# 9 g micro servo with horn

**Who and why**
- Builders of small model vehicles need a position servo to pull a shift or steering link.
- It is a throwaway-price spare as well as a kit part, so cost matters most. This is a cheap product.

**Volume and maker**
- 200,000 a year.
- We have moulding, pressing, turning, gear cutting, grinding, board assembly and a tool room. Suppliers offer castings, sintered parts, motors, sensors, fasteners and leads.

**Must fit**
- Panel opening 23.7 x 12.5 mm in plate up to 3 mm thick, open along one long side so that the servo slides in sideways.
- Two M2 screws, 28.3 mm apart. The shaft is on their centre line, 8.65 mm from the screw at the lead end.
- Standard 21-tooth, 4.8 mm output spline. The kit supplies a 2 x 4 mm horn screw and an M1.4 ball stud.
- JR three-way plug, 2.54 mm pitch, on a lead of at least 160 mm.

**Size and mass**
- At most 37 mm long over the mounting ends, and 14 mm wide.
- At most 19 mm below the panel face, and 18 mm above it to the fitted horn's outer face.
- At most 11 g with lead and horn.

**Performance at 6 V (supply 4.8 to 6 V)**
- Stall torque 150 N mm; lasting torque 50 N mm.
- 660 degrees per second unloaded.
- 90 degrees each way from centre. Pulses of 1 to 2 ms give 90 degrees in all, and 0.5 to 2.5 ms give 180, at 50 Hz.
- With the supplied horn, hold 1 kg on the link and move it at least 8 mm end to end.

**Use**
- -10 to 50 °C, with dust. Waterproofing isn't asked for.
- Leads get tugged; a tug must not load the electrical joints.
- Crashes strip gears, so the owner must be able to open the case and close it again.

The designer's answer:

**What the link asks of the shaft**

The horn's lever is squeezed from two sides. A kilogram at 50 N mm allows 50 / 9.81 = 5.1 mm at most, and 8 mm of link travel over 180 degrees needs at least 4 mm. I take 4.5 mm. The kilogram then needs 44 N mm, and the link moves 9 mm. At stall the link pulls 150 / 4.5 = 33 N.

That pull acts at the ball, 6.65 mm above the middle of the top bearing, so the shaft needs a second bearing well below the first.

**Getting 181:1 into a 14 mm width**

A bought brushed motor of 10 x 8 x 12 mm gives 1.3 N mm at stall and 24,500 rpm free. With four spur stages at an assumed 90% each, 150 N mm needs at least 150 / (1.3 x 0.656) = 176:1. The speed target, 110 rpm, allows 223:1. Stages of 9:49, 12:48, 12:36 and 9:25 make 181:1, which gives 155 N mm and 135 rpm free.

Three stages lose less to friction but still need 158:1, or 5.4:1 each. At the output's module of 0.35 that is a 49-tooth wheel, about 17 mm across, and the case may be 14 mm wide. At module 0.2 the wheel fits, but its nine-tooth pinion has only about 0.25 mm of plastic round a 1 mm pin, at the most heavily loaded mesh.

Four stages in a row lose too. Their centre distances add up to 23.8 mm, which puts the motor past the far mounting screw. So I fold the train over two axes 6 mm apart. The first and third gears run on a fixed steel pin, and the second runs loose round the output's own axle. The largest wheel is 10.0 mm across.

Load rises along the train, so the wheel faces grow from 0.8 to 1.3, 2.2 and 3.7 mm. The last mesh carries 150 / 4.4 = 34 N. With a form factor of about 0.4, its teeth see 34 / (3.7 x 0.35 x 0.4) = 66 MPa, and root peaks are estimated at 90 to 100 MPa. Nylon with 30% glass is good for roughly 110 MPa conditioned but only 85 MPa at 50 °C, where even a short stall could break its teeth. I choose nylon with 50% glass for the four large gears. It adds about 0.1 g in all and is good for roughly 150 MPa conditioned. If heat weakens it in the same proportion, 150 x 85 / 110 = 116 MPa is left at 50 °C. Brass would be stronger, but these gears hold about 0.6 cm³. That is 0.9 g in nylon and 5 g in brass, which would take the servo to over 14 g.

At this volume the gears are moulded, the small motor pinion in plain nylon. Each of the other four has three pin gates sunk in dimples on its underside, so the gate marks can't rub. The bore pins are ground to size after the first shots, because the 0.03 mm running play is finer than general moulding holds.

**One axle for the output, second gear and sensor**

The output gear turns in the tower of the top cover. Below it stands a 1.3 mm spindle, which runs in the deck 10.65 mm lower. Depending on which way the link pulls, the tower sees up to 54 + 26 = 80 N and the deck up to 21 + 12 = 33 N, from link and tooth forces together.

The spindle's bending where it enters the output gear is about 33 x 5.35 = 175 N mm. That is 175 / 0.216 = 810 MPa, where hardened 420 stainless yields at roughly 1,300. A plastic axle would have to be 2.5 mm thick to bear it, and the second gear's pinion has no room for that bore. So the spindle is hardened stainless steel, ground, and pressed 4.5 mm into the gear.

The spindle reaches on down into a bought potentiometer with a hollow rotor. A sensor on an axis of its own would need another gear, with its own play, and floor space that isn't there. The sensor is 10.7 mm long and the motor 8 mm, in 21.3 mm between the end walls.

The sensor reads 220 degrees, so the output must be stopped inside that range. A lug on the output gear meets a block in the tower at 95 degrees each way, and the controller keeps within 90. At stall torque the lug's face carries 42 N on about 1.6 mm², or 26 MPa. ABS yields at roughly 40 MPa, but at less when hot, so running hits on the stop are to be tested at 50 °C.

**Three layers, so that the solder joints can be reached**

In a two-part case the lower part would be a closed bucket, and nobody could solder the board under the motor. I split the case into a bottom cover, a middle case with a deck, and a top cover. All three are moulded in ABS with 0.6 degrees of draft. The deck carries the gears on top and holds motor and sensor below, so one moulding sets all the lower centres.

Depth below the panel adds up as floor 1.1, room for components 2.0, board 0.8, motor 12 and deck 1.1, or 17.0 mm. Width is the 10 mm motor between walls of about 0.95 mm.

Motor and sensor press between ribs whose small beads are crushed by 0.05 mm, which takes up their size tolerance. Clamping the motor with the bottom cover would make its grip depend on two mouldings. Instead, a post in the bottom cover stops 0.3 mm short of its tail.

Four 1.0 x 19 mm screws run from below through the two lower layers and form 2.6 mm of thread in the top cover. Welding or glue would be cheaper but would not reopen.

**Lead and board**

The board is soldered to two motor tags and three sensor legs after these are seated, so the case alone positions them. It carries the controller, an H-bridge and a regulator. The 180 mm ribbon leaves through a collar split on the lower seam. A 0.25 mm ridge squeezes it there, ahead of the solder. No wire crosses a moving joint.

**Assembly and repair**

1. Press the gear pin into the deck.
2. Press the pinion on the motor, and the motor into the case.
3. Push the spindle into the sensor on the bench, where its flat can be seen. Push the sensor up until its hooks latch.
4. Stack gears one, two and three, then press the output gear on with an anvil under the spindle.
5. Grease, fit the top cover, solder the board, lay in the lead, fit the bottom cover and drive the screws.

For repair, the screws release the top cover and the gears are in reach. The output gear has to be pulled with its spindle, and the flat must find the sensor again. If the gear comes off alone, the two must be pressed together on the bench, as the board covers the spindle's end.

**Check against the brief**

- Opening: met. The body is 23.4 x 12.2 mm, for 23.7 x 12.5. The lead's collar stands out 1.3 mm, but its top is 9.75 mm below the panel face, so it passes under the plate.
- Screws, shaft position, spline and plug: met as given. Horn screw and ball stud: met, with pilots of 1.6 and 1.1 mm. Lead: met, 180 mm for 160.
- Length and width: met, 33 x 12.2 mm of 37 x 14. Below the panel: met, 17.1 mm of 19, as the screw heads stand 0.1 mm proud. Above it: met, 15.6 mm of 18.
- Mass: not shown. An estimated 9.4 g plus about 1 g for the lead's wires leaves 0.6 g of the 11 for whatever isn't drawn, such as the board's components; to be weighed complete.
- Stall torque: the motor gives 155 N mm by calculation, before losses in the H-bridge. The bridge may drop only 6 x 5 / 155 = 0.19 V at 0.7 A; if it drops more, the ratio must rise toward 223:1. Torque and teeth are to be tested. The root peaks of 90 to 100 MPa stay below the 116 MPa reckoned for the nylon at 50 °C, but both are estimates, and its strength has to be tested on moulded teeth, as hot as the motor makes the closed case.
- Lasting torque: to be tested. A third of the 0.7 A stall current makes about 0.23² x 8.6 = 0.45 W of heat in a closed case. A jammed link makes 0.7² x 8.6 = 4.2 W and can burn whoever touches the case, so the controller is programmed to cut the current back to that third soon after the output stalls. The heat test sets how long full torque may last.
- Speed: 810 degrees per second by ratio, before friction; to be tested.
- Travel: met, 95 degrees to the stops. Pulse response and running at 4.8 V: to be tested.
- Link: stroke met, 9 mm. Holding 1 kg needs 44 N mm and waits on the same heat test.
- Temperature: to be tested. The tightest mesh has an estimated 0.025 mm left before it binds.
- Dust: lips and a closed case, no seals; to be tested.
- Tug on the lead: to be tested.
- Reopening: met for access. Refitting the spindle, and repeated use of 1 mm threads in ABS, are to be tested.
- Cost: not costed; to be worked out before moulds are ordered.

Some weak spots stay open. Lost motion at the horn is an estimated 2.5 to 3 degrees, or up to 0.24 mm at the link; the buyer must say whether that will do. The top bearing is nylon in plain ABS and will wear; a life test must show whether the tower needs a bush. The edge of the spindle's seat would reach an estimated 82 MPa at stall with 30% glass, which leaves almost nothing at 50 °C. The nylon with 50% is stronger but also stiffer, which loads that edge and the press fit harder, so the seat too has to be tested hot. A horn forced in a crash still strips teeth.

design.py (build123d, millimetres) builds the pieces and their assembly, and ends with product, the parts list, where each made piece names the folder of its shop programs. Its other words: bodies: what moves as one, the first standing still; joins: how the copies of a body hold; joints: a tree, each at 0 in the pose drawn; stops: copies that meet at the end of a range; couples: gears, screws, belts and cables; cables: drawn only; order: each copy with the way it comes from, and how far; show: about six seconds of the product at work; beside: lies by the product; yearly: how many are made in a year; spec: the ratings, loads, sizes and flows of such a product; drives: what moves each axis; tools: tool points with their payload.

FILE: design.py
from collections import namedtuple
from math import acos, atan, cos, degrees, pi, radians, sin, tan

from build123d import *


# The case, motor and sensor are drawn upright: base on z = 0, shaft along +z, lead at the -x end.

# Case
LENGTH, WIDTH = 23.4, 12.2
SEAM, DECK, ROOF, TOWER = 6.3, 17.0, 24.0, 28.3
CORNER_R, COVER_CORNER_R, EDGE_R, SEAM_EDGE = 0.8, 0.4, 0.3, 0.1
DRAFT = 0.6
WALL, FLOOR_T, DECK_T, ROOF_T, TOWER_ROOF_T = 1.05, 1.1, 1.1, 1.25, 1.1
GEAR_WALL = 0.95  # beside the wheels and in the tower
PLAY, ROOM = 0.05, 0.1  # running gap, and gap round a bought part
TAB_SPAN, TAB_T, TAB_PITCH, TAB_HOLE, TAB_SLOT = 33.0, 2.4, 28.3, 2.2, 1.2  # for M2 screws
TOWER_R, LOBE_R, TOWER_EDGE_R = 5.85, 3.2, 0.5
LABEL_RIM, LABEL_DEPTH = 0.75, 0.2
WELL_X, WELL_D, PIP_D = -1.8, 1.5, 0.7
WELL_H, PIP_H = 0.8, 0.4
LIP_T, LIP_H, LIP_FROM = 1.05, 0.8, 7.3
RIB_T, SIDE_RIBS_X, END_RIBS_Y, DECK_RIBS_X = 1.0, (-7.3, -0.9), 2.3, (-7.3, -3.7, 0.0)
CRUSH, CRUSH_R, CRUSH_LEAD = 0.05, 0.3, 1.0  # beads that grip motor and sensor: bite, radius, lead-in
COLLAR_OUT = 1.3
COLLAR_WALL = 0.95
WIRE_D = 1.1
LEAD_SLOT_W, LEAD_Z = 3 * WIRE_D + 0.1, SEAM - WIRE_D / 2
PINCH_W, PINCH_H = 0.9, 0.25  # ridge that grips the lead's insulation

# Case screws
SCREW_X, SCREW_Y, NOTCH_R, NOTCH_H = 10.25, 4.65, 1.0, 0.6
HEAD_D, HEAD_H = 2.0, 0.7
SCREW_D, SCREW_L, SCREW_PITCH = 1.0, 19.0, 0.35
SCREW_CLEAR, SCREW_PILOT, PILOT_DEPTH, POST_R = 1.1, 0.8, 3.2, 1.55
PAD_R, PAD_H = 1.9, 1.6  # backs the notch
SCREWS = [(sx * SCREW_X, sy * SCREW_Y) for sx in (-1, 1) for sy in (-1, 1)]

# Gear train, 181:1. Shifts and the pinion's addendum are in modules; the pressure angle rises with the load.
# Relief sinks the pinion's roots clear of the wheel's tips, and backlash comes off the wheel on top of THINNING, both in modules.
Stage = namedtuple("Stage", "module angle pinion wheel pinion_shift wheel_shift addendum relief backlash")
STAGE_1 = Stage(0.2, 20, 9, 49, 0.5, -0.5, 0.9, 0, 0.2)
STAGE_2 = Stage(0.2, 20, 12, 48, 0.65, -0.65, 0.9, 0.15, 0.05)
STAGE_3 = Stage(0.25, 25, 12, 36, 0.35, -0.35, 0.95, 0.05, 0)
STAGE_4 = Stage(0.35, 25, 9, 25, 0.3, -0.15, 0.9, 0, 0)
THINNING, FLANK_DEPTH = 0.05, 0.8  # in modules; below the flank the root is a full round
OUTPUT_X = -5.5
PIN_X = OUTPUT_X + 6.0
MESH_GROWTH = 0.03  # room in the first mesh for the pinion to grow on its shaft, and for both gears to take up damp
MOTOR_X = PIN_X + STAGE_1.module * (STAGE_1.pinion + STAGE_1.wheel) / 2 + MESH_GROWTH
LOBES = [(OUTPUT_X, TOWER_R), (PIN_X, LOBE_R)]
WHEEL_GAP, GEAR_1_FACE, GEAR_2_FACE, GEAR_3_FACE, OUTPUT_FACE = 0.3, 0.8, 1.3, 2.2, 3.7
GEAR_1_Z = DECK + 0.25
GEAR_2_Z = GEAR_1_Z + GEAR_1_FACE + WHEEL_GAP
GEAR_3_Z = GEAR_2_Z + GEAR_2_FACE + WHEEL_GAP
OUTPUT_Z = GEAR_3_Z + GEAR_3_FACE + WHEEL_GAP
GEAR_1_H, GEAR_2_H, GEAR_3_H = GEAR_3_Z - GEAR_1_Z - PLAY, OUTPUT_Z - GEAR_2_Z - PLAY, OUTPUT_Z + OUTPUT_FACE - GEAR_3_Z
GATES, GATE_R, DIMPLE_D, DIMPLE_H = 3, 2.6, 1.0, 0.2  # each gear's gates lie in dimples on its underside
PINION_Z, PINION_H, PINION_HUB_D, PINION_HUB_H = DECK - 0.4, 2.4, 2.5, 0.4
PIN_D, PIN_L, PIN_Z, PIN_BOSS_R, PIN_END_ROOM = 1.0, 11.8, 15.55, 1.25, 0.3  # pressed into the deck, steadied by the tower
BORE_PLAY, JOURNAL_PLAY, SEAT_PLAY = 0.03, 0.07, 0.02  # on the diameter; the moulds' bore pins are ground to size after the first shots
PRESS, PINION_PRESS, HORN_PRESS = 0.015, 0.03, 0.04  # on the diameter
BLEND_R, LEAD_IN, END_PLAY = 0.25, 0.3, 0.15  # inside corners, bore mouths, axial room

# Output shaft: 21-tooth micro servo spline, with a pilot for a 2 x 4 tapping screw (not supplied), which holds the horn on
SHAFT_D, SHAFT_TIP, SHAFT_EDGE = 4.8, 31.0, 0.45
SPLINE_TEETH, SPLINE_DEPTH = 21, 0.2
SHAFT_MOUTH_D, SHAFT_MOUTH_H = 2.4, 0.5
SHAFT_PILOT, SHAFT_PILOT_DEPTH = 1.6, 3.5
JOURNAL_BORE = SHAFT_D + JOURNAL_PLAY
OUTPUT_HUB_R, OUTPUT_RIM_R, OUTPUT_WEB, OUTPUT_GATE_R = 1.75, 2.8, 1.2, 3.2
TRAVEL, STOP_ANGLE = 95, 25  # each way from the centre: to the stop, and half the stop block
LUG_R, STOP_R = 4.65, SHAFT_D / 2 + ROOM
SPINDLE_D, SPINDLE_L, SPINDLE_SEAT, SPINDLE_END = 1.3, 15.8, 4.5, 0.3  # the seat is its length in the output gear
FLAT_Y, FLAT_L = 0.4, 2.4  # one flat at each end: its distance from the axis, and its length
SPINDLE_Z = OUTPUT_Z + SPINDLE_SEAT - SPINDLE_L
SPINDLE_BOSS_R, SPINDLE_BOSS_GAP = 1.6, 55  # the boss is open so many degrees each way toward gear 1

# Motor, size M10
MOTOR_D, MOTOR_FLATS, MOTOR_L, MOTOR_CAP_L, MOTOR_SHAFT_D = 10.0, 8.0, 12.0, 1.4, 1.0
MOTOR_NOSE_D, MOTOR_NOSE_H, MOTOR_TAIL_D, MOTOR_TAIL_H = 4.0, 0.6, 3.2, 1.0
MOTOR_Z = DECK - DECK_T - MOTOR_L
MOTOR_RIB_ANGLE, MOTOR_STOP_GAP = 120, 0.3  # ribs on the can's round flanks; room under its tail
KNURL_RIDGES, KNURL_H, KNURL_L = 8, 0.025, 1.6  # straight knurl on the shaft, which keys the pinion
TAG_Y, TAG_W, TAG_T, TAG_L = 3.3, 1.5, 0.3, 1.6

# Potentiometer
POT_TOP, POT_H, POT_W, POT_X0, POT_X1, POT_CORNER = 14.4, 3.0, 8.6, -10.0, 0.7, 2.0
POT_ROTOR_D, POT_HUB_D, POT_ROTOR_T = 7.0, 3.0, 1.0
POT_LEAF_T, POT_LEAF_PRESS, POT_SLIT = 0.3, 0.04, (1.6, 0.25)  # the sprung flat in the rotor's bore
HOOK_W, HOOK_T, HOOK_BARB, HOOK_H, HOOK_ROOM = 2.2, 0.5, 0.3, 0.8, 0.15
LEG_X, LEG_PITCH, LEG_W, LEG_T = 1.3, 2.0, 0.5, 0.3

# Board
BOARD_L, BOARD_W, BOARD_T, BOARD_CORNER = 19.4, 9.2, 0.8, 2.6
BOARD_Z = MOTOR_Z - BOARD_T
BOARD_HOLE, WIRE_HOLE, TAG_SLOT = MOTOR_TAIL_D + 2 * ROOM, 0.8, (1.7, 0.6)
LEAD_PAD_X, LEAD_PAD_PITCH = -8.1, 1.7

# Horn
HORN_D, HORN_T, HUB_D, HUB_H, ARM_W, ARM_H = 12.2, 1.0, 7.2, 4.0, 3.4, 1.8
HORN_SOCKET, HORN_SCREW_HOLE, HORN_RECESS_D, HORN_RECESS_H = 2.4, 2.2, 4.6, 0.5
LINK_R, LINK_HOLE, BALL_H = 4.5, 1.1, 1.8  # pilot for an M1.4 ball stud on the flat outer face, and the height of its ball
HORN_AT, HORN_TURN = (-30.4, -19.8, 0), -90

# JR servo socket: three ways at 2.54 mm for 0.64 mm square pins
SOCKET_PITCH, SOCKET_PIN = 2.54, 0.64
SOCKET_L, SOCKET_W, SOCKET_T, SOCKET_KEY = 14.0, 7.6, 2.5, 0.35
GRIP_L, GRIP_W, GRIP_T = 5.0, 7.8, 2.9
MOUTH, THROAT, NOSE_L = 1.6, 1.0, 1.2
CAVITY, CONTACT, CONTACT_L, CONTACT_BOX_L = 1.7, 1.6, 11.0, 5.5
LATCH_X, LATCH_L, LATCH_W, LATCH_H = 3.0, 2.4, 1.0, 0.3
SOCKET_AT, SOCKET_YAW, SOCKET_DIP, SOCKET_ROLL = (4.3, -51.5), 16, 10, -48

UP = (Align.CENTER, Align.CENTER, Align.MIN)
DOWN = (Align.CENTER, Align.CENTER, Align.MAX)


def level(z):
    return Plane.XY.offset(z)


def polar(r, angle):
    return r * cos(angle), r * sin(angle)


def teeth(stage, count, shift, addendum, toward, relief=0.0, backlash=0.0):
    """Spur outline with the middle of one tooth at the angle toward; each flank is an arc through three points of the involute, and each root an arc tangent to two flanks."""
    module, alpha = stage.module, radians(stage.angle)
    pitch_r = module * count / 2
    base_r = pitch_r * cos(alpha)
    foot_r, tip_r = max(pitch_r + module * (shift - FLANK_DEPTH - relief), base_r), pitch_r + module * (shift + addendum)

    def half(r):
        roll = acos(base_r / r)
        return (pi / 2 + 2 * shift * tan(alpha) - THINNING - backlash) / count + tan(alpha) - alpha - tan(roll) + roll

    flank = [(r, half(r)) for r in (foot_r, 0.55 * foot_r + 0.45 * tip_r, tip_r)]
    step, foot, tip = 2 * pi / count, flank[0][1], flank[2][1]
    gap = step / 2 - foot
    root_r = foot_r * (cos(gap) - sin(gap) * tan((pi / 2 - gap - acos(base_r / foot_r)) / 2))
    with BuildSketch() as outline:
        with BuildLine():
            for k in range(count):
                mid = radians(toward) + k * step
                for side in (-1, 1):
                    ThreePointArc(*[polar(r, mid + side * a) for r, a in flank])
                Line(polar(tip_r, mid - tip), polar(tip_r, mid + tip))
                ThreePointArc(polar(foot_r, mid + foot), polar(root_r, mid + step / 2), polar(foot_r, mid + step - foot))
        make_face()
    return outline.sketch


def pinion(stage, toward):
    """A tooth points at the wheel."""
    return teeth(stage, stage.pinion, stage.pinion_shift, stage.addendum, toward, relief=stage.relief)


def wheel(stage, toward):
    """A gap points at the pinion."""
    return teeth(stage, stage.wheel, stage.wheel_shift, 1.0, toward + 180 / stage.wheel, backlash=stage.backlash)


def spline(d):
    with BuildSketch() as outline:
        step = 2 * pi / SPLINE_TEETH
        form = [(0, -0.2), (0, 0.2), (SPLINE_DEPTH, 0.42), (SPLINE_DEPTH, 0.58)]
        Polygon(*[polar(d / 2 - sunk, (k + at) * step) for k in range(SPLINE_TEETH) for sunk, at in form], align=None)
    return outline.sketch


def sector(r, start, end):
    with BuildSketch() as slice_:
        with BuildLine():
            rim = [polar(r, radians(a)) for a in (start, (start + end) / 2, end)]
            ThreePointArc(*rim)
            Polyline(rim[2], (0, 0), rim[0])
        make_face()
    return slice_.sketch


def corner_blocks(r):
    """Four blocks that run from a radius r round each screw out past the case's corner."""
    with BuildSketch() as blocks:
        with Locations(*[(x + (3 - r) * x / SCREW_X, y + (3 - r) * y / SCREW_Y) for x, y in SCREWS]):
            RectangleRounded(6, 6, r)
    return blocks.sketch


def room(inset=0.0):
    """The inside of the case at a seam, between its four screw posts."""
    with BuildSketch() as inside:
        Rectangle(LENGTH - 2 * (WALL + inset), WIDTH - 2 * (WALL + inset))
        add(corner_blocks(POST_R + inset), mode=Mode.SUBTRACT)
    return inside.sketch


def lean(depth):
    return abs(depth) * tan(radians(DRAFT))


def drafted(outline, z, depth, end_r=0.0):
    """A prism on the outline at z that narrows over its depth, up or down; end_r rounds its far end."""
    start = Plane((0, 0, z), z_dir=(0, 0, depth))
    with BuildPart() as prism:
        with BuildSketch(level(z)):
            add(outline)
        extrude(amount=depth)
        draft([f for f in prism.faces() if abs(f.normal_at().Z) < 0.5], start, DRAFT)
        if end_r:
            fillet(prism.edges().group_by(Axis.Z)[-1 if depth > 0 else 0], end_r)
    return prism.part


def shell_outline(length, r):
    with BuildSketch() as outline:
        RectangleRounded(length, WIDTH, r)
    return outline.sketch


def motor_pocket(z, depth):
    """Relieves the walls and posts round the motor's can."""
    with BuildSketch() as outline:
        with Locations((MOTOR_X, 0)):
            Circle(MOTOR_D / 2 + PLAY + lean(depth))
            Rectangle(MOTOR_FLATS + 0.4, WIDTH, mode=Mode.INTERSECT)
    return drafted(outline.sketch, z, depth)


def crush_rib(x, y, angle, depth, foot, grips_from):
    """A rib down from the deck to foot. It stands behind the point x, y of a bought part's side, which faces that angle; its bead bites that side."""
    under, spot = DECK - DECK_T, Pos(x, y) * Rot(0, 0, angle)
    with BuildSketch() as outline:
        with Locations(spot * Pos(ROOM, 0)):
            Rectangle(depth, RIB_T, align=(Align.MIN, Align.CENTER))
    with BuildPart() as rib:
        add(drafted(outline.sketch, under, foot - under))
        with Locations(spot * Pos(CRUSH_R - CRUSH, 0, grips_from)):
            Cylinder(CRUSH_R, under - grips_from, align=UP)
            Cone(0, CRUSH_R, CRUSH_LEAD, align=DOWN)
    return rib.part


def flat_bore(d, flat_y):
    """The section of a bore for the spindle's flat."""
    with BuildSketch() as section:
        Circle(d / 2)
        with Locations((0, flat_y)):
            Rectangle(d, d, align=(Align.CENTER, Align.MIN), mode=Mode.SUBTRACT)
    return section.sketch


def collar(height):
    """The part of the lead collar that lies above or below the seam."""
    with BuildSketch() as outline:
        with Locations((WALL / 2 - LENGTH / 2, 0)):
            Rectangle(WALL / 2 + COLLAR_OUT, LEAD_SLOT_W + 2 * COLLAR_WALL, align=(Align.MAX, Align.CENTER))
        fillet(outline.vertices().group_by(Axis.X)[0], EDGE_R + 0.1)
    return drafted(outline.sketch, SEAM, height, EDGE_R)


def make_top_cover():
    ceiling, tower_ceiling = ROOF - ROOF_T, TOWER - TOWER_ROOF_T
    with BuildPart() as cover:
        add(drafted(shell_outline(TAB_SPAN, COVER_CORNER_R), DECK, ROOF - DECK))
        # Shoulders above the two tabs
        with BuildSketch(Plane.XZ) as shoulders:
            Polygon((LENGTH / 2, DECK + TAB_T), (TAB_SPAN, DECK + TAB_T), (TAB_SPAN, ROOF), (LENGTH / 2 - lean(ROOF - DECK - TAB_T), ROOF), align=None)
            fillet(shoulders.vertices().group_by(Axis.Y)[0].sort_by(Axis.X)[0], EDGE_R)
            mirror(about=Plane.YZ)
        extrude(amount=WIDTH, both=True, mode=Mode.SUBTRACT)
        roots = [e for e in cover.edges().filter_by(Axis.Y) if e.center().Z < ROOF - 1 and abs(e.center().X) < LENGTH / 2 + 1]
        fillet([e for e in cover.edges() if e.center().Z > DECK + TAB_T - 0.01 and e not in roots], EDGE_R)
        # Label recess in the roof
        with BuildSketch(level(ROOF)):
            with Locations((OUTPUT_X, 0)):
                Rectangle(LENGTH / 2 - LABEL_RIM - OUTPUT_X, WIDTH - 2 * LABEL_RIM, align=(Align.MIN, Align.CENTER))
        extrude(amount=-LABEL_DEPTH, mode=Mode.SUBTRACT)
        # Gear tower
        for x, r in LOBES:
            with BuildPart() as drum:
                with Locations((x, 0, ceiling)):
                    Cone(r, r - lean(TOWER - ceiling), TOWER - ceiling, align=UP)
                fillet(drum.edges().group_by(Axis.Z)[-1], TOWER_EDGE_R)
        # Gear chamber, relieved round the wheels
        add(drafted(room(), DECK, ceiling - DECK, BLEND_R), mode=Mode.SUBTRACT)
        relief = WIDTH / 2 - GEAR_WALL
        for x, r in LOBES:
            with Locations((x, 0, DECK)):
                Cone(relief, relief - lean(OUTPUT_Z - DECK), OUTPUT_Z - DECK, align=UP, mode=Mode.SUBTRACT)
            with Locations((x, 0, OUTPUT_Z)):
                Cone(r - GEAR_WALL, r - GEAR_WALL - lean(tower_ceiling - OUTPUT_Z), tower_ceiling - OUTPUT_Z, align=UP, mode=Mode.SUBTRACT)
        # Stop block, in one with the upper seat of the gear pin
        seat = GEAR_3_Z + GEAR_3_H + END_PLAY
        with BuildSketch(level(seat)):
            with Locations((OUTPUT_X, 0)):
                add(sector(TOWER_R - GEAR_WALL / 2, -STOP_ANGLE, STOP_ANGLE))
                Circle(STOP_R, mode=Mode.SUBTRACT)
            with Locations((PIN_X, 0)):
                Circle(PIN_BOSS_R)
        extrude(amount=tower_ceiling - seat)
        with Locations((PIN_X, 0, seat)):
            Cylinder((PIN_D + SEAT_PLAY) / 2, PIN_Z + PIN_L + PIN_END_ROOM - seat, align=UP, mode=Mode.SUBTRACT)
            Cone(PIN_D / 2 + 2 * ROOM, PIN_D / 2, 2 * ROOM, align=UP, mode=Mode.SUBTRACT)
        # Output bearing
        with Locations((OUTPUT_X, 0, tower_ceiling)):
            Cylinder(JOURNAL_BORE / 2, TOWER_ROOF_T, align=UP, mode=Mode.SUBTRACT)
            Cone(JOURNAL_BORE / 2 + ROOM, JOURNAL_BORE / 2, 2 * ROOM, align=UP, mode=Mode.SUBTRACT)
        # Well that cores the stop block, with a pip on its floor
        with Locations((WELL_X, 0, TOWER - WELL_H)):
            Cylinder(WELL_D / 2, WELL_H, align=UP, mode=Mode.SUBTRACT)
            Cone(PIP_D / 2, PIP_D / 4, PIP_H, align=UP)
        # Mounting holes, slotted out to the tips
        with BuildSketch(level(DECK)):
            with PolarLocations(TAB_PITCH / 2, 2):
                Circle(TAB_HOLE / 2)
                Rectangle(TAB_SPAN - TAB_PITCH, TAB_SLOT, align=(Align.MIN, Align.CENTER))
        extrude(amount=TAB_T, mode=Mode.SUBTRACT)
        # Pilots of the case screws
        with Locations(*[(x, y, DECK) for x, y in SCREWS]):
            Cylinder(SCREW_PILOT / 2, PILOT_DEPTH, align=UP, mode=Mode.SUBTRACT)
    return cover.part


def make_middle_case():
    under = DECK - DECK_T
    with BuildPart() as case:
        add(drafted(shell_outline(LENGTH, CORNER_R), SEAM, DECK - SEAM))
        # Broken edges mark the two seams
        chamfer(case.edges().group_by(Axis.Z)[0] + case.edges().group_by(Axis.Z)[-1], SEAM_EDGE)
        # Upper bar of the lead collar
        add(collar(COLLAR_WALL))
        # Motor and sensor bay
        add(drafted(room(), SEAM, under - SEAM, BLEND_R), mode=Mode.SUBTRACT)
        add(motor_pocket(SEAM, under - SEAM), mode=Mode.SUBTRACT)
        # Crush ribs grip the motor by its flat and its flanks, and the sensor by its sides
        for s in (-1, 1):
            flank_x, flank_y = polar(MOTOR_D / 2, radians(s * MOTOR_RIB_ANGLE))
            add(crush_rib(MOTOR_X + flank_x, flank_y, s * MOTOR_RIB_ANGLE, RIB_T + 0.3, SEAM, SEAM + 2 * CRUSH_LEAD))
            add(crush_rib(MOTOR_X + MOTOR_FLATS / 2, s * END_RIBS_Y, 0, RIB_T - 0.3, SEAM, SEAM + 2 * CRUSH_LEAD))
            for x in SIDE_RIBS_X:
                add(crush_rib(x, s * POT_W / 2, s * 90, RIB_T, SEAM - LIP_H, POT_TOP - POT_H))
        # Two plain ribs guide the sensor's end
        with BuildSketch(mode=Mode.PRIVATE) as guides:
            with Locations(*[(POT_X0 - 2 * ROOM - RIB_T / 2, s * END_RIBS_Y) for s in (-1, 1)]):
                Rectangle(RIB_T, RIB_T)
        for guide in guides.faces():
            add(drafted(guide, under, SEAM - under))
        # The sensor's side ribs run on into the bottom cover and locate it
        with BuildSketch(level(SEAM)):
            Rectangle(LENGTH, WIDTH)
            add(room(PLAY), mode=Mode.SUBTRACT)
        extrude(amount=-LIP_H, mode=Mode.SUBTRACT)
        # Deck ribs bear a push on the shaft and seat the sensor; the gear pin's boss
        with BuildSketch(level(POT_TOP)):
            with Locations(*[(x, 0) for x in DECK_RIBS_X]):
                Rectangle(RIB_T, WIDTH - 2 * WALL)
            with Locations((PIN_X, 0)):
                Circle(PIN_BOSS_R)
        extrude(amount=under - POT_TOP)
        # Lips that locate the top cover
        with BuildPart() as lips:
            with BuildSketch(level(DECK)):
                add(room(PLAY))
            extrude(amount=LIP_H)
            chamfer(lips.edges().group_by(Axis.Z)[-1], LEAD_IN)
            with BuildSketch(level(DECK)):
                add(room(PLAY + LIP_T))
                Rectangle(2 * LIP_FROM, WIDTH)
            extrude(amount=LIP_H, mode=Mode.SUBTRACT)
        # Spindle boss, open toward gear 1, and gear 1's thrust face
        with BuildSketch(level(DECK)):
            with Locations((OUTPUT_X, 0)):
                add(sector(SPINDLE_BOSS_R, SPINDLE_BOSS_GAP, 360 - SPINDLE_BOSS_GAP))
        extrude(amount=GEAR_2_Z - PLAY - DECK)
        with Locations((PIN_X, 0, DECK)):
            Cylinder(PIN_BOSS_R, GEAR_1_Z - PLAY - DECK, align=UP)
        # The three axes
        with Locations((OUTPUT_X, 0, under)):
            Cylinder((SPINDLE_D + BORE_PLAY) / 2, GEAR_2_Z - under, align=UP, mode=Mode.SUBTRACT)
            Cone(SPINDLE_D / 2 + LEAD_IN, SPINDLE_D / 2, LEAD_IN, align=UP, mode=Mode.SUBTRACT)
        with Locations((PIN_X, 0, PIN_Z)):
            Cylinder((PIN_D - PRESS) / 2, PIN_L, align=UP, mode=Mode.SUBTRACT)
        with Locations((PIN_X, 0, GEAR_1_Z - PLAY)):
            Cone(PIN_D / 2 - PLAY, PIN_D / 2 + LEAD_IN / 2, LEAD_IN, align=DOWN, mode=Mode.SUBTRACT)
        with Locations((MOTOR_X, 0, under)):
            Cylinder((MOTOR_NOSE_D + SEAT_PLAY) / 2, DECK_T, align=UP, mode=Mode.SUBTRACT)
            Cone(MOTOR_NOSE_D / 2 + LEAD_IN / 2, MOTOR_NOSE_D / 2, LEAD_IN / 2, align=UP, mode=Mode.SUBTRACT)
        # Windows for the sensor's hooks
        window = HOOK_T + HOOK_BARB + 0.3
        with Locations(*[(OUTPUT_X, s * (POT_W / 2 - HOOK_T - PLAY + window / 2), DECK) for s in (-1, 1)]):
            Box(HOOK_W + 0.2, window, DECK_T + BLEND_R, align=DOWN, mode=Mode.SUBTRACT)
        # Screw holes, drafted from both ends
        half, r = (DECK - SEAM) / 2, SCREW_CLEAR / 2
        with Locations(*[(x, y, SEAM + half) for x, y in SCREWS]):
            Cone(r, r + lean(half), half, align=UP, mode=Mode.SUBTRACT)
            Cone(r + lean(half), r, half, align=DOWN, mode=Mode.SUBTRACT)
    return case.part


def make_bottom_cover():
    inner_x = LENGTH / 2 - WALL
    with BuildPart() as cover:
        add(drafted(shell_outline(LENGTH, CORNER_R), SEAM, -SEAM, EDGE_R))
        add(drafted(room(), SEAM, FLOOR_T - SEAM, BLEND_R), mode=Mode.SUBTRACT)
        # Lead-in of walls and posts, for the board and the locating ribs
        chamfer(cover.faces().sort_by(Axis.Z)[-1].inner_wires()[0].edges(), LEAD_IN)
        add(motor_pocket(SEAM, BOARD_Z - SEAM), mode=Mode.SUBTRACT)
        # Pads behind the notches, and a post that stands clear of the motor's tail and catches it in a crash
        with BuildSketch(level(FLOOR_T)):
            add(corner_blocks(PAD_R))
            Rectangle(2 * inner_x, WIDTH - 2 * WALL, mode=Mode.INTERSECT)
        extrude(amount=PAD_H - FLOOR_T)
        with BuildSketch(level(FLOOR_T)):
            with Locations((MOTOR_X, 0)):
                Rectangle(MOTOR_TAIL_D, RIB_T)
                Rectangle(RIB_T, MOTOR_TAIL_D)
        extrude(amount=MOTOR_Z - MOTOR_TAIL_H - MOTOR_STOP_GAP - FLOOR_T)
        # Corner notches for the screw heads
        with BuildSketch():
            add(corner_blocks(NOTCH_R))
        extrude(amount=NOTCH_H, mode=Mode.SUBTRACT)
        with Locations(*SCREWS):
            Cone(SCREW_CLEAR / 2, SCREW_CLEAR / 2 + lean(SEAM), SEAM, align=UP, mode=Mode.SUBTRACT)
        # Trough of the lead collar
        add(collar(-WIRE_D - COLLAR_WALL))
        with Locations((-LENGTH / 2, 0, SEAM)):
            Box(4 * COLLAR_OUT, LEAD_SLOT_W, WIRE_D, align=DOWN, mode=Mode.SUBTRACT)
        # Strain relief: a ridge across the trough squeezes the lead against the middle case
        with BuildSketch(Plane.XZ):
            with Locations((-LENGTH / 2, SEAM - WIRE_D)):
                Trapezoid(PINCH_W, PINCH_H, 45, align=(Align.CENTER, Align.MIN))
        extrude(amount=LEAD_SLOT_W / 2, both=True)
    return cover.part


def compound_gear(driven, wheel_toward, face, driving, pinion_toward, height, axle):
    with BuildPart() as gear:
        extrude(wheel(driven, wheel_toward), amount=face, dir=(0, 0, 1))
        extrude(pinion(driving, pinion_toward), amount=height, dir=(0, 0, 1))
        Cylinder((axle + BORE_PLAY) / 2, height, align=UP, mode=Mode.SUBTRACT)
        Cone(axle / 2 + LEAD_IN, axle / 2, LEAD_IN, align=UP, mode=Mode.SUBTRACT)
        with PolarLocations(GATE_R, GATES):
            Cylinder(DIMPLE_D / 2, DIMPLE_H, align=UP, mode=Mode.SUBTRACT)
    return gear.part


def make_gear_1():
    return compound_gear(STAGE_1, 0, GEAR_1_FACE, STAGE_2, 180, GEAR_1_H, PIN_D)


def make_gear_2():
    return compound_gear(STAGE_2, 0, GEAR_2_FACE, STAGE_3, 0, GEAR_2_H, SPINDLE_D)


def make_gear_3():
    return compound_gear(STAGE_3, 180, GEAR_3_FACE, STAGE_4, 180, GEAR_3_H, PIN_D)


def make_motor_pinion():
    with BuildPart() as gear:
        extrude(pinion(STAGE_1, 180), amount=PINION_H, dir=(0, 0, 1))
        Cylinder(PINION_HUB_D / 2, PINION_HUB_H, align=UP)
        Cylinder((MOTOR_SHAFT_D - PINION_PRESS) / 2, PINION_H, align=UP, mode=Mode.SUBTRACT)
        Cone(MOTOR_SHAFT_D / 2 + LEAD_IN / 2, MOTOR_SHAFT_D / 2 - PLAY, LEAD_IN, align=UP, mode=Mode.SUBTRACT)
    return gear.part


def make_output_gear():
    """Its underside is z = 0."""
    lug, journal, tip = TOWER - TOWER_ROOF_T - END_PLAY - OUTPUT_Z, TOWER + 0.1 - OUTPUT_Z, SHAFT_TIP - OUTPUT_Z
    with BuildPart() as gear:
        with BuildPart() as shaft:
            Cylinder(SHAFT_D / 2 + 0.01, tip, align=UP)
            chamfer(shaft.edges().group_by(Axis.Z)[-1], SHAFT_EDGE)
            extrude(spline(SHAFT_D), amount=tip, dir=(0, 0, 1), mode=Mode.INTERSECT)
        Cylinder(SHAFT_D / 2, journal, align=UP)
        extrude(wheel(STAGE_4, 0), amount=OUTPUT_FACE, dir=(0, 0, 1))
        # Stop lug: its radial ends meet the block in the tower
        with BuildSketch(level(OUTPUT_FACE)):
            add(sector(LUG_R, TRAVEL + STOP_ANGLE, 360 - TRAVEL - STOP_ANGLE))
        extrude(amount=lug - OUTPUT_FACE)
        # Coring between hub and rim, and the gates' dimples
        with BuildSketch():
            Circle(OUTPUT_RIM_R)
            Circle(OUTPUT_HUB_R, mode=Mode.SUBTRACT)
        extrude(amount=OUTPUT_FACE - OUTPUT_WEB, taper=2, mode=Mode.SUBTRACT)
        fillet([e for e in gear.edges() if abs(e.center().Z - OUTPUT_FACE + OUTPUT_WEB) < 0.01 and e.geom_type == GeomType.CIRCLE], BLEND_R)
        with PolarLocations(OUTPUT_GATE_R, GATES):
            Cylinder(DIMPLE_D / 2, DIMPLE_H, align=UP, mode=Mode.SUBTRACT)
        # The spindle's seat: round at the mouth, then a funnel on to the flat that clocks it to the lug
        Cone(SPINDLE_D / 2 + LEAD_IN / 2, SPINDLE_D / 2 - PLAY, LEAD_IN, align=UP, mode=Mode.SUBTRACT)
        Cylinder((SPINDLE_D - PRESS) / 2, SPINDLE_SEAT - FLAT_L, align=UP, mode=Mode.SUBTRACT)
        with Locations((0, 0, SPINDLE_SEAT - FLAT_L)):
            Cone(SPINDLE_D / 2 - PLAY, FLAT_Y - PLAY, LEAD_IN, align=UP, mode=Mode.SUBTRACT)
        extrude(flat_bore(SPINDLE_D - PRESS, FLAT_Y - PRESS / 2), amount=SPINDLE_SEAT, dir=(0, 0, 1), mode=Mode.SUBTRACT)
        with Locations((0, 0, tip)):
            CounterBoreHole(SHAFT_PILOT / 2, SHAFT_MOUTH_D / 2, SHAFT_MOUTH_H, SHAFT_PILOT_DEPTH)
    return gear.part


def make_output_spindle():
    """Hardened and ground, and alike at both ends. One flat keys the output gear and the other the potentiometer, each in one way only."""
    with BuildPart() as spindle:
        Cylinder(SPINDLE_D / 2, SPINDLE_L, align=UP)
        chamfer(spindle.edges().filter_by(GeomType.CIRCLE), SPINDLE_END)
        with Locations((0, FLAT_Y, 0), (0, FLAT_Y, SPINDLE_L - FLAT_L)):
            Box(SPINDLE_D, SPINDLE_D, FLAT_L, align=(Align.CENTER, Align.MIN, Align.MIN), mode=Mode.SUBTRACT)
    return spindle.part


def make_horn():
    """It lies on its outer face, with the splined socket up. The link runs over that face on a ball stud, clear of the hub at every angle."""
    with BuildPart() as horn:
        Cylinder(HORN_D / 2, HORN_T, align=UP)
        Cone(HUB_D / 2, HUB_D / 2 - lean(HUB_H), HUB_H, align=UP)
        fillet([e for e in horn.edges().filter_by(GeomType.CIRCLE) if e.center().Z > 0], EDGE_R)
        with BuildSketch():
            Rectangle(HORN_D, ARM_W, align=(Align.MIN, Align.CENTER))
            Circle(HORN_D / 2, mode=Mode.INTERSECT)
        extrude(amount=ARM_H)
        with BuildSketch(level(HUB_H)):
            add(spline(SHAFT_D - HORN_PRESS))
        extrude(amount=-HORN_SOCKET, mode=Mode.SUBTRACT)
        with Locations((0, 0, HUB_H)):
            Cone(SHAFT_D / 2 - 0.2, SHAFT_D / 2 + 0.15, 0.35, align=DOWN, mode=Mode.SUBTRACT)
        Cylinder(HORN_SCREW_HOLE / 2, HUB_H, align=UP, mode=Mode.SUBTRACT)
        Cylinder(HORN_RECESS_D / 2, HORN_RECESS_H, align=UP, mode=Mode.SUBTRACT)
        with Locations((LINK_R, 0)):
            Cylinder(LINK_HOLE / 2, ARM_H, align=UP, mode=Mode.SUBTRACT)
    return horn.part


def make_board():
    with BuildPart() as board:
        with BuildSketch() as outline:
            Rectangle(BOARD_L, BOARD_W)
            chamfer(outline.vertices(), BOARD_CORNER)
            with Locations((MOTOR_X, 0)):
                Circle(BOARD_HOLE / 2, mode=Mode.SUBTRACT)
            with Locations((MOTOR_X, TAG_Y), (MOTOR_X, -TAG_Y)):
                SlotOverall(*TAG_SLOT, mode=Mode.SUBTRACT)
            with Locations(*[(x, k * pitch) for x, pitch in ((LEG_X, LEG_PITCH), (LEAD_PAD_X, LEAD_PAD_PITCH)) for k in (-1, 0, 1)]):
                Circle(WIRE_HOLE / 2, mode=Mode.SUBTRACT)
        extrude(amount=BOARD_T)
    return board.part


# Bought parts
def motor_section(inset=0.0):
    with BuildSketch() as section:
        Circle(MOTOR_D / 2 - inset)
        Rectangle(MOTOR_FLATS - 2 * inset, MOTOR_D, mode=Mode.INTERSECT)
    return section.sketch


def make_motor_can():
    """The end cap's outer face is z = 0."""
    # Can, magnets and front bush are drawn as one
    with BuildPart() as can:
        with BuildSketch(level(MOTOR_CAP_L)):
            add(motor_section())
        extrude(amount=MOTOR_L - MOTOR_CAP_L)
        fillet(can.edges().group_by(Axis.Z)[-1], 0.4)
        with Locations((0, 0, MOTOR_L)):
            Cylinder(MOTOR_NOSE_D / 2, MOTOR_NOSE_H, align=UP)
        Cylinder(MOTOR_FLATS / 2 - 0.6, MOTOR_L - 0.6, align=UP, mode=Mode.SUBTRACT)
        Cylinder(MOTOR_SHAFT_D / 2 + 0.02, 2 * MOTOR_L, align=UP, mode=Mode.SUBTRACT)
    return can.part


def make_motor_end_cap():
    with BuildPart() as cap:
        extrude(motor_section(), amount=MOTOR_CAP_L)
        Cylinder(MOTOR_TAIL_D / 2, MOTOR_TAIL_H, align=DOWN)
        Cylinder(MOTOR_SHAFT_D / 2 + 0.02, MOTOR_CAP_L, align=UP, mode=Mode.SUBTRACT)
    return cap.part


def make_motor_rotor():
    """Shaft, commutator and three-pole armature."""
    with BuildPart() as rotor:
        with Locations((0, 0, PLAY)):
            Cylinder(MOTOR_SHAFT_D / 2, PINION_Z + PINION_H - MOTOR_Z - PLAY, align=UP)
        chamfer(rotor.edges().group_by(Axis.Z)[-1], LEAD_IN / 2)
        with BuildSketch(level(PINION_Z + PINION_HUB_H - MOTOR_Z)):
            with PolarLocations(MOTOR_SHAFT_D / 2, KNURL_RIDGES):
                RegularPolygon(KNURL_H, 4)
        extrude(amount=KNURL_L)
        with Locations((0, 0, MOTOR_CAP_L + PLAY)):
            Cylinder(1.1, MOTOR_L - MOTOR_CAP_L - 0.7, align=UP)
        with BuildSketch(level(MOTOR_CAP_L + 2)):
            Circle(MOTOR_FLATS / 2 - 0.8)
            with PolarLocations(2.6, 3):
                Rectangle(2, 0.8, mode=Mode.SUBTRACT)
        extrude(amount=7)
    return rotor.part


def make_motor_tag():
    with BuildPart() as tag:
        Box(TAG_W, TAG_T, TAG_L, align=DOWN)
    return tag.part


def make_potentiometer():
    bottom, arm, barb = POT_TOP - POT_H, POT_W / 2 - HOOK_T, DECK + HOOK_ROOM
    with BuildPart() as pot:
        with BuildSketch(level(bottom)) as outline:
            with Locations(((POT_X0 + POT_X1) / 2, 0)):
                Rectangle(POT_X1 - POT_X0, POT_W)
            chamfer(outline.vertices().group_by(Axis.X)[0], POT_CORNER)
        extrude(amount=POT_H)
        with Locations((OUTPUT_X, 0, POT_TOP)):
            CounterBoreHole(POT_HUB_D / 2 + ROOM, POT_ROTOR_D / 2 + ROOM, POT_ROTOR_T + 0.15)
        # Two hooks that latch over the deck
        hook = [(arm, POT_TOP), (POT_W / 2, POT_TOP), (POT_W / 2, barb + HOOK_H), (arm + 0.1, barb + HOOK_H), (arm - PLAY - HOOK_BARB, barb + 0.15), (arm - PLAY - HOOK_BARB, barb), (arm, barb)]
        with BuildSketch(Plane.YZ.offset(OUTPUT_X)):
            for s in (-1, 1):
                Polygon(*[(s * y, z) for y, z in hook[::s]], align=None)
        extrude(amount=HOOK_W / 2, both=True)
    return pot.part


def make_potentiometer_rotor():
    """The housing's top is z = 0."""
    with BuildPart() as rotor:
        with Locations((0, 0, -0.1)):
            Cylinder(POT_ROTOR_D / 2, POT_ROTOR_T, align=DOWN)
            Cylinder(POT_HUB_D / 2, POT_H - 0.1, align=DOWN)
        # A round mouth guides the spindle, and a funnel leads its flat on to the leaf
        with Locations((0, 0, -0.1)):
            Cone(SPINDLE_D / 2, SPINDLE_D / 2 + LEAD_IN, LEAD_IN, align=DOWN, mode=Mode.SUBTRACT)
            Cylinder((SPINDLE_D + BORE_PLAY) / 2, POT_ROTOR_T, align=DOWN, mode=Mode.SUBTRACT)
        with Locations((0, 0, -0.1 - POT_ROTOR_T)):
            Cone(FLAT_Y - PLAY, SPINDLE_D / 2, LEAD_IN, align=DOWN, mode=Mode.SUBTRACT)
        extrude(flat_bore(SPINDLE_D + BORE_PLAY, FLAT_Y - POT_LEAF_PRESS), amount=POT_H, dir=(0, 0, -1), mode=Mode.SUBTRACT)
        # A slit frees the leaf: it presses on the flat, so that the spindle turns the rotor without play and can still slide
        with Locations((0, FLAT_Y + POT_LEAF_T, 0)):
            Box(*POT_SLIT, POT_H, align=(Align.CENTER, Align.MIN, Align.MAX), mode=Mode.SUBTRACT)
    return rotor.part


def make_potentiometer_leg():
    top, tip, a, b = POT_TOP - POT_H / 2, BOARD_Z - 0.6, LEG_X - LEG_T / 2, LEG_X + LEG_T / 2
    with BuildPart() as leg:
        with BuildSketch(Plane.XZ):
            Polygon((a, tip), (b, tip), (b, top), (POT_X1, top), (POT_X1, top - LEG_T), (a, top - LEG_T), align=None)
        extrude(amount=LEG_W / 2, both=True)
    return leg.part


def make_gear_pin():
    with BuildPart() as pin:
        Cylinder(PIN_D / 2, PIN_L, align=UP)
        chamfer(pin.edges().filter_by(GeomType.CIRCLE), PIN_D / 10)
    return pin.part


def make_case_screw():
    with BuildPart() as screw:
        Cylinder(HEAD_D / 2, HEAD_H, align=UP)
        fillet(screw.edges().group_by(Axis.Z)[-1], 0.35)
        Cylinder(SCREW_D / 2, SCREW_L, align=DOWN)
        chamfer(screw.edges().group_by(Axis.Z)[0], 0.25)
        with BuildSketch(level(HEAD_H)):
            Rectangle(1.1, 0.25)
            Rectangle(0.25, 1.1)
        extrude(amount=-0.4, mode=Mode.SUBTRACT)
    return screw.part


def make_socket_housing():
    """The mouth is at x = 0, the flat side on z = 0."""
    ways = [(k * SOCKET_PITCH, SOCKET_T / 2) for k in (-1, 0, 1)]
    with BuildPart() as housing:
        Box(SOCKET_L, SOCKET_W, SOCKET_T, align=(Align.MIN, Align.CENTER, Align.MIN))
        chamfer(housing.edges().filter_by(Axis.X).group_by(Axis.Z)[-1], SOCKET_KEY)
        with Locations((SOCKET_L, 0, 0)):
            Box(GRIP_L, GRIP_W, GRIP_T, align=(Align.MAX, Align.CENTER, Align.MIN))
        with Locations((SOCKET_L - GRIP_L / 2, 0, GRIP_T)):
            Cylinder(0.25, 0.15, align=DOWN, mode=Mode.SUBTRACT)  # gate mark
        with BuildSketch(Plane.YZ):
            with Locations(*ways):
                Rectangle(MOUTH, MOUTH)
        extrude(amount=NOSE_L, taper=degrees(atan((MOUTH - THROAT) / 2 / NOSE_L)), mode=Mode.SUBTRACT)
        with BuildSketch(Plane.YZ.offset(NOSE_L)):
            with Locations(*ways):
                Rectangle(CAVITY, CAVITY)
        extrude(amount=SOCKET_L, mode=Mode.SUBTRACT)
        with Locations(*[(LATCH_X, y, 0) for y, z in ways]):
            Box(LATCH_L, LATCH_W + 0.2, SOCKET_T / 2, align=UP, mode=Mode.SUBTRACT)  # latch windows
    return housing.part


def make_socket_contact():
    # A box for the pin, a latch and a crimp barrel, along x
    with BuildPart() as contact:
        with Locations((NOSE_L + PLAY, 0, 0)):
            Box(CONTACT_L, CONTACT, CONTACT, align=(Align.MIN, Align.CENTER, Align.CENTER))
            Box(CONTACT_BOX_L, SOCKET_PIN, SOCKET_PIN, align=(Align.MIN, Align.CENTER, Align.CENTER), mode=Mode.SUBTRACT)
        with BuildSketch(Plane.YZ.offset(NOSE_L + CONTACT_BOX_L + 1)):
            Circle(WIRE_D / 2)
        extrude(amount=CONTACT_L, mode=Mode.SUBTRACT)
        heel, under = LATCH_X + LATCH_L / 2 - PLAY, -CONTACT / 2
        with BuildSketch(Plane.XZ):
            Polygon((heel - 2, under), (heel, under - LATCH_H - PLAY), (heel, under), align=None)
        extrude(amount=LATCH_W / 2, both=True)
    return contact.part


LYING = Pos(0, 0, WIDTH / 2) * Rot(90, 0, 0)
SOCKET_TILT = Rot(0, 0, SOCKET_YAW) * Rot(0, SOCKET_DIP, 0) * Rot(SOCKET_ROLL, 0, 0)
SOCKET = Pos(*SOCKET_AT, -(SOCKET_TILT * Pos(SOCKET_L, GRIP_W / 2, 0)).position.Z) * SOCKET_TILT


def lying(x, y, z):
    return list((LYING * Pos(x, y, z)).position)

if __name__ == "__main__":
    screw, tag, leg, contact = make_case_screw(), make_motor_tag(), make_potentiometer_leg(), make_socket_contact()
    assembly = Compound(children=[
        LYING * make_middle_case(),  # Middle case-1
        LYING * make_top_cover(),  # Top cover-1
        LYING * make_bottom_cover(),  # Bottom cover-1
        *[LYING * Pos(x, y, NOTCH_H) * Rot(180, 0, 0) * screw for x, y in SCREWS],  # Case screw
        LYING * Pos(PIN_X, 0, PIN_Z) * make_gear_pin(),  # Gear pin-1
        LYING * Pos(MOTOR_X, 0, PINION_Z) * make_motor_pinion(),  # Motor pinion-1
        LYING * Pos(PIN_X, 0, GEAR_1_Z) * make_gear_1(),  # First gear-1
        LYING * Pos(OUTPUT_X, 0, GEAR_2_Z) * make_gear_2(),  # Second gear-1
        LYING * Pos(PIN_X, 0, GEAR_3_Z) * make_gear_3(),  # Third gear-1
        LYING * Pos(OUTPUT_X, 0, OUTPUT_Z) * make_output_gear(),  # Output gear-1
        LYING * Pos(OUTPUT_X, 0, SPINDLE_Z) * make_output_spindle(),  # Output spindle-1
        LYING * Pos(MOTOR_X, 0, MOTOR_Z) * make_motor_can(),  # Motor can-1
        LYING * Pos(MOTOR_X, 0, MOTOR_Z) * make_motor_end_cap(),  # Motor end cap-1
        LYING * Pos(MOTOR_X, 0, MOTOR_Z) * make_motor_rotor(),  # Motor rotor-1
        *[LYING * Pos(MOTOR_X, s * TAG_Y, MOTOR_Z) * tag for s in (-1, 1)],  # Motor tag
        LYING * make_potentiometer(),  # Potentiometer-1
        LYING * Pos(OUTPUT_X, 0, POT_TOP) * make_potentiometer_rotor(),  # Potentiometer rotor-1
        *[LYING * Pos(0, k * LEG_PITCH, 0) * leg for k in (-1, 0, 1)],  # Potentiometer leg
        LYING * Pos(0, 0, BOARD_Z) * make_board(),  # Control board-1
        SOCKET * make_socket_housing(),  # Socket housing-1
        *[SOCKET * Pos(0, k * SOCKET_PITCH, SOCKET_T / 2) * contact for k in (1, 0, -1)],  # Socket contact
        Pos(*HORN_AT) * Rot(0, 0, HORN_TURN) * make_horn(),  # Horn-1
    ])

LEAD_PATH = [(-15.6, -4.4, 6, 0), (-17, -1.5, 5.8, 0), (-17, 3.5, 5.4, 0), (-15.5, 9.5, 5, 0), (-12.5, 16.5, 4.6, -5), (-8.5, 23.5, 4.2, -10),
             (-3, 31.3, 3.8, -15), (4.8, 36.4, 3.2, -25), (11.5, 38.2, 2.7, -20), (22.5, 35, 2, -10), (33.5, 31, 1.7, 10), (43, 20, 1.7, 15),
             (49, 8, 1.7, 5), (54, -3.5, 1.7, 0), (51.7, -16.5, 1.8, 0), (41.5, -27.5, 2.2, 0), (32, -38, 2.9, 5), (26, -42, 3.4, 25)]


def wire(k, colour):
    """One wire of the ribbon: k is 1 for the uppermost."""
    into_socket = list((SOCKET_TILT * Pos(-1, 0, 0)).position)
    loop = []
    for n, (x, y, z, tilt) in enumerate(LEAD_PATH):
        ahead = Vector(LEAD_PATH[min(n + 1, len(LEAD_PATH) - 1)][:2]) - Vector(LEAD_PATH[max(n - 1, 0)][:2])
        across = Vector(0, 0, k * WIRE_D).rotate(Axis((0, 0, 0), ahead), -tilt)
        loop.append(["case", list(Vector(x, y, z) + across)])
    return {"d": WIRE_D, "finish": colour + " plastic", "through": [
        ["case", lying(LEAD_PAD_X, k * LEAD_PAD_PITCH, MOTOR_Z + 0.3), [-0.6, -0.8, 0]],
        ["case", lying(WALL - LENGTH / 2, k * WIRE_D, LEAD_Z), [-1, -0.1, 0]],
        ["case", lying(-LENGTH / 2 - COLLAR_OUT, k * WIRE_D, LEAD_Z), [-1, 0, 0]],
        *loop,
        ["case", list((SOCKET * Pos(SOCKET_L, -k * SOCKET_PITCH, SOCKET_T / 2)).position), into_socket],
        ["case", list((SOCKET * Pos(NOSE_L + CONTACT_L - 1, -k * SOCKET_PITCH, SOCKET_T / 2)).position), into_socket]]}


def hinge(name, x, z, **more):
    return {"name": name, "type": "hinge", "on": "case", "moves": name, "at": lying(x, 0, z), "axis": [0, -1, 0], **more}


def mesh(follows, drive, stage, between):
    return {"follows": follows, "drive": drive, "ratio": -stage.wheel / stage.pinion, "between": between}


MOTOR = "brushed DC motor M10, 10 x 8 x 12, 6 V, 24500 rpm, stall 1.3 mN m at 0.7 A, 1 mm knurled shaft"
SENSOR = "servo potentiometer 5k linear over 220 degrees, carbon, hollow rotor with a sprung D bore"
PLUG = "JR servo socket, 3 ways, 2.54 mm, crimped on a 180 mm 28 AWG lead"
MOTOR_COPIES = ["Motor can-1", "Motor end cap-1", "Motor rotor-1", "Motor tag-1", "Motor tag-2"]
SENSOR_COPIES = ["Potentiometer-1", "Potentiometer rotor-1", "Potentiometer leg-1", "Potentiometer leg-2", "Potentiometer leg-3"]
ABOVE, BELOW = [0, -1, 0], [0, 1, 0]
STALL = 150  # N mm at the output
BALL = lying(OUTPUT_X + LINK_R, 0, SHAFT_TIP + HUB_H - HORN_SOCKET + BALL_H)  # where the link pulls

product = {
    "name": "9 g micro servo with horn",
    "yearly": 200000,
    "pieces": {
        "Top cover": {"folder": "top_cover", "material": "ABS", "finish": "#16181c plastic"},
        "Middle case": {"folder": "middle_case", "material": "ABS", "finish": "#16181c plastic"},
        "Bottom cover": {"folder": "bottom_cover", "material": "ABS", "finish": "#16181c plastic"},
        "Motor pinion": {"folder": "motor_pinion", "material": "PA6", "finish": "white plastic"},
        "First gear": {"folder": "gear_1", "material": "PA6-GF50", "finish": "white plastic"},
        "Second gear": {"folder": "gear_2", "material": "PA6-GF50", "finish": "white plastic"},
        "Third gear": {"folder": "gear_3", "material": "PA6-GF50", "finish": "white plastic"},
        "Output gear": {"folder": "output_gear", "material": "PA6-GF50", "finish": "#dcd88c plastic"},
        "Output spindle": {"folder": "output_spindle", "material": "stainless steel 420", "finish": "stainless steel"},
        "Horn": {"folder": "horn", "material": "PA6", "finish": "#cfd0d8 plastic"},
        "Control board": {"folder": "board", "material": "FR4", "finish": "green plastic"},
        "Case screw": {"bought": "thread-forming pan head screw 1.0 x 19, cross recess", "material": "steel", "finish": "nickel", "grams": 0.12,
                       "threads": [{"male": True, "d": SCREW_D, "pitch": -SCREW_PITCH, "from": [0, 0, 6 - SCREW_L], "to": [0, 0, -SCREW_L]}]},
        "Gear pin": {"bought": "needle roller 1 x 11.8, hardened and ground", "material": "bearing steel 100Cr6", "finish": "steel", "grams": 0.07},
        "Motor can": {"bought": MOTOR, "material": "steel", "finish": "zinc steel", "grams": 1.9},
        "Motor end cap": {"bought": MOTOR, "material": "PA6", "finish": "black plastic", "grams": 0.15},
        "Motor rotor": {"bought": MOTOR, "material": "steel", "finish": "steel", "grams": 1.0},
        "Motor tag": {"bought": MOTOR, "material": "brass", "finish": "brass", "grams": 0.006},
        "Potentiometer": {"bought": SENSOR, "material": "PA6", "finish": "#7ccf6a plastic", "grams": 0.3},
        "Potentiometer rotor": {"bought": SENSOR, "material": "acetal (POM)", "finish": "black plastic", "grams": 0.07},
        "Potentiometer leg": {"bought": SENSOR, "material": "brass", "finish": "tin", "grams": 0.015},
        "Socket housing": {"bought": PLUG, "material": "PA6", "finish": "#24262a plastic", "grams": 0.25},
        "Socket contact": {"bought": PLUG, "material": "brass", "finish": "tin", "grams": 0.06},
    },
    "bodies": {
        "case": ["Middle case-1"],
        "output": ["Output gear-1", "Output spindle-1", "Potentiometer rotor-1"],  # the flat keys the rotor, and slides in it with the end play
        "third gear": ["Third gear-1"],
        "second gear": ["Second gear-1"],
        "first gear": ["First gear-1"],
        "rotor": ["Motor rotor-1", "Motor pinion-1"],
    },
    "joins": [
        ["Potentiometer-1", "Middle case-1", "snap"],
        ["Potentiometer-1", "Middle case-1", "press"],
        ["Motor can-1", "Middle case-1", "press"],
        ["Gear pin-1", "Middle case-1", "press"],
        ["Motor pinion-1", "Motor rotor-1", "press"],
        ["Output spindle-1", "Output gear-1", "press"],
        *[[f"Motor tag-{n}", "Control board-1", "solder"] for n in (1, 2)],
        *[[f"Potentiometer leg-{n}", "Control board-1", "solder"] for n in (1, 2, 3)],
    ],
    "joints": [
        hinge("output", OUTPUT_X, TOWER - TOWER_ROOF_T / 2, range=[-TRAVEL, TRAVEL]),  # from stop to stop; the controller keeps within 90 each way
        hinge("third gear", PIN_X, GEAR_3_Z + GEAR_3_H / 2),
        hinge("second gear", OUTPUT_X, GEAR_2_Z + GEAR_2_H / 2),  # it runs on the output spindle, not on the case
        hinge("first gear", PIN_X, GEAR_1_Z + GEAR_1_H / 2),
        hinge("rotor", MOTOR_X, MOTOR_Z + MOTOR_L),
    ],
    "stops": [{"joint": "output", "at": s * TRAVEL, "between": ["Output gear-1", "Top cover-1"]} for s in (-1, 1)],
    "couples": [
        mesh("third gear", "output", STAGE_4, ["Third gear-1", "Output gear-1"]),
        mesh("second gear", "third gear", STAGE_3, ["Second gear-1", "Third gear-1"]),
        mesh("first gear", "second gear", STAGE_2, ["First gear-1", "Second gear-1"]),
        mesh("rotor", "first gear", STAGE_1, ["Motor pinion-1", "First gear-1"]),
    ],
    # At 6 V the motor gives 0.155 N m at stall through 181:1 (90% a stage), and 60 degrees in under 0.09 s; the lasting torque is a third of stall.
    "drives": [{"joint": "output", "by": ["Motor can-1", "Motor rotor-1"], "rated": 0.05, "peak": 0.15, "speed": 660, "brake": False}],
    "tools": [{"on": "Output gear-1", "at": BALL, "payload_kg": 1.0}],
    # Supply: 4.8 to 6 V from the receiver on the red wire, 0.7 A at stall, back on the brown wire; it feeds the H-bridge U2.
    # 3.3 V, 10 mA: from regulator U3, for controller U1, the bridge's logic and the potentiometer.
    # Motor: driven by U2 through its two tags, soldered into the board. Potentiometer: read by U1 through its three legs.
    # Command: pulses at 50 Hz on the orange wire, to U1; 1 to 2 ms give 90 degrees, 0.5 to 2.5 ms give 180. R2 holds the wire low while nothing drives it.
    # Soon after the output stalls, U1 cuts the motor's current back to a third of the stall current.
    # There is no brake or stop button; cutting the supply stops it.
    # U1's control program is loaded through test pad TP1 while the boards are still in their panel.
    # The three wires are one bonded ribbon, squeezed by the collar's ridge; they are drawn singly and round
    "cables": [wire(1, "#7a5648"), wire(0, "#f0443c"), wire(-1, "#f9a825")],
    "order": [
        {"put": ["Middle case-1"]},
        {"put": ["Gear pin-1"], "from": ABOVE, "travel": 5},
        {"group": "motor", "steps": [{"put": MOTOR_COPIES}, {"put": ["Motor pinion-1"], "from": ABOVE, "travel": 4}]},
        {"put": ["@motor"], "from": BELOW, "travel": 15},  # pressed home on the deck by its rim, the marked plus tag on the orange wire's side
        {"group": "sensor", "steps": [{"put": SENSOR_COPIES}, {"put": ["Output spindle-1"], "from": ABOVE, "travel": 8}]},
        {"put": ["@sensor"], "from": BELOW, "travel": 22},  # pushed by its housing up to the deck ribs; the spindle now stands as gear 2's axle
        {"put": ["First gear-1"], "from": ABOVE, "travel": 12},
        {"put": ["Second gear-1"], "from": ABOVE, "travel": 10},
        {"put": ["Third gear-1"], "from": ABOVE, "travel": 9},
        {"put": ["Output gear-1"], "from": ABOVE, "travel": 7},  # pressed on until the spindle bottoms, with an anvil under the spindle's free end
        {"put": ["Top cover-1"], "from": ABOVE, "travel": 16},  # teeth, pin and journal are greased first; the grease is no piece
        {"put": ["Control board-1"], "from": BELOW, "travel": 4},  # soldered in place, so that the case alone sets motor and sensor
        # The socket comes crimped on the lead, which is soldered to the board before that goes in
        {"put": ["Socket housing-1", "Socket contact-1", "Socket contact-2", "Socket contact-3"], "from": [0, 0, 1], "travel": 10},
        {"put": ["Bottom cover-1"], "from": BELOW, "travel": 8},
        {"put": [f"Case screw-{n}" for n in (1, 2, 3, 4)], "from": BELOW, "travel": 22},
        {"put": ["Horn-1"], "from": [0, 0, 1], "travel": 6},  # packed loose
    ],
    "beside": ["Horn-1"],
    "show": [{"move": {"output": 90}, "seconds": 1.2}, {"move": {"output": -90}, "seconds": 2}, {"move": {"output": 45}, "seconds": 1.2},
             {"move": {"output": -45}, "seconds": 0.8}, {"move": {"output": 0}, "seconds": 0.8}],
    "spec": {"grams": 9.4,  # 9.2 g and the horn
             "volts": 6, "celsius": [-10, 50], "use": "model vehicle",
             "work": [{"drive": "rotor", "by": "motor", "out": "output", "travel": 2 * TRAVEL, "newtons": STALL, "rated": 1.3}],
             "loads": [{"joint": "output", "newton_metres": STALL / 1000},
                       {"on": "Output gear-1", "newtons": round(STALL / LINK_R), "way": [1, 0, 0], "at": BALL}]},  # the link at stall
}
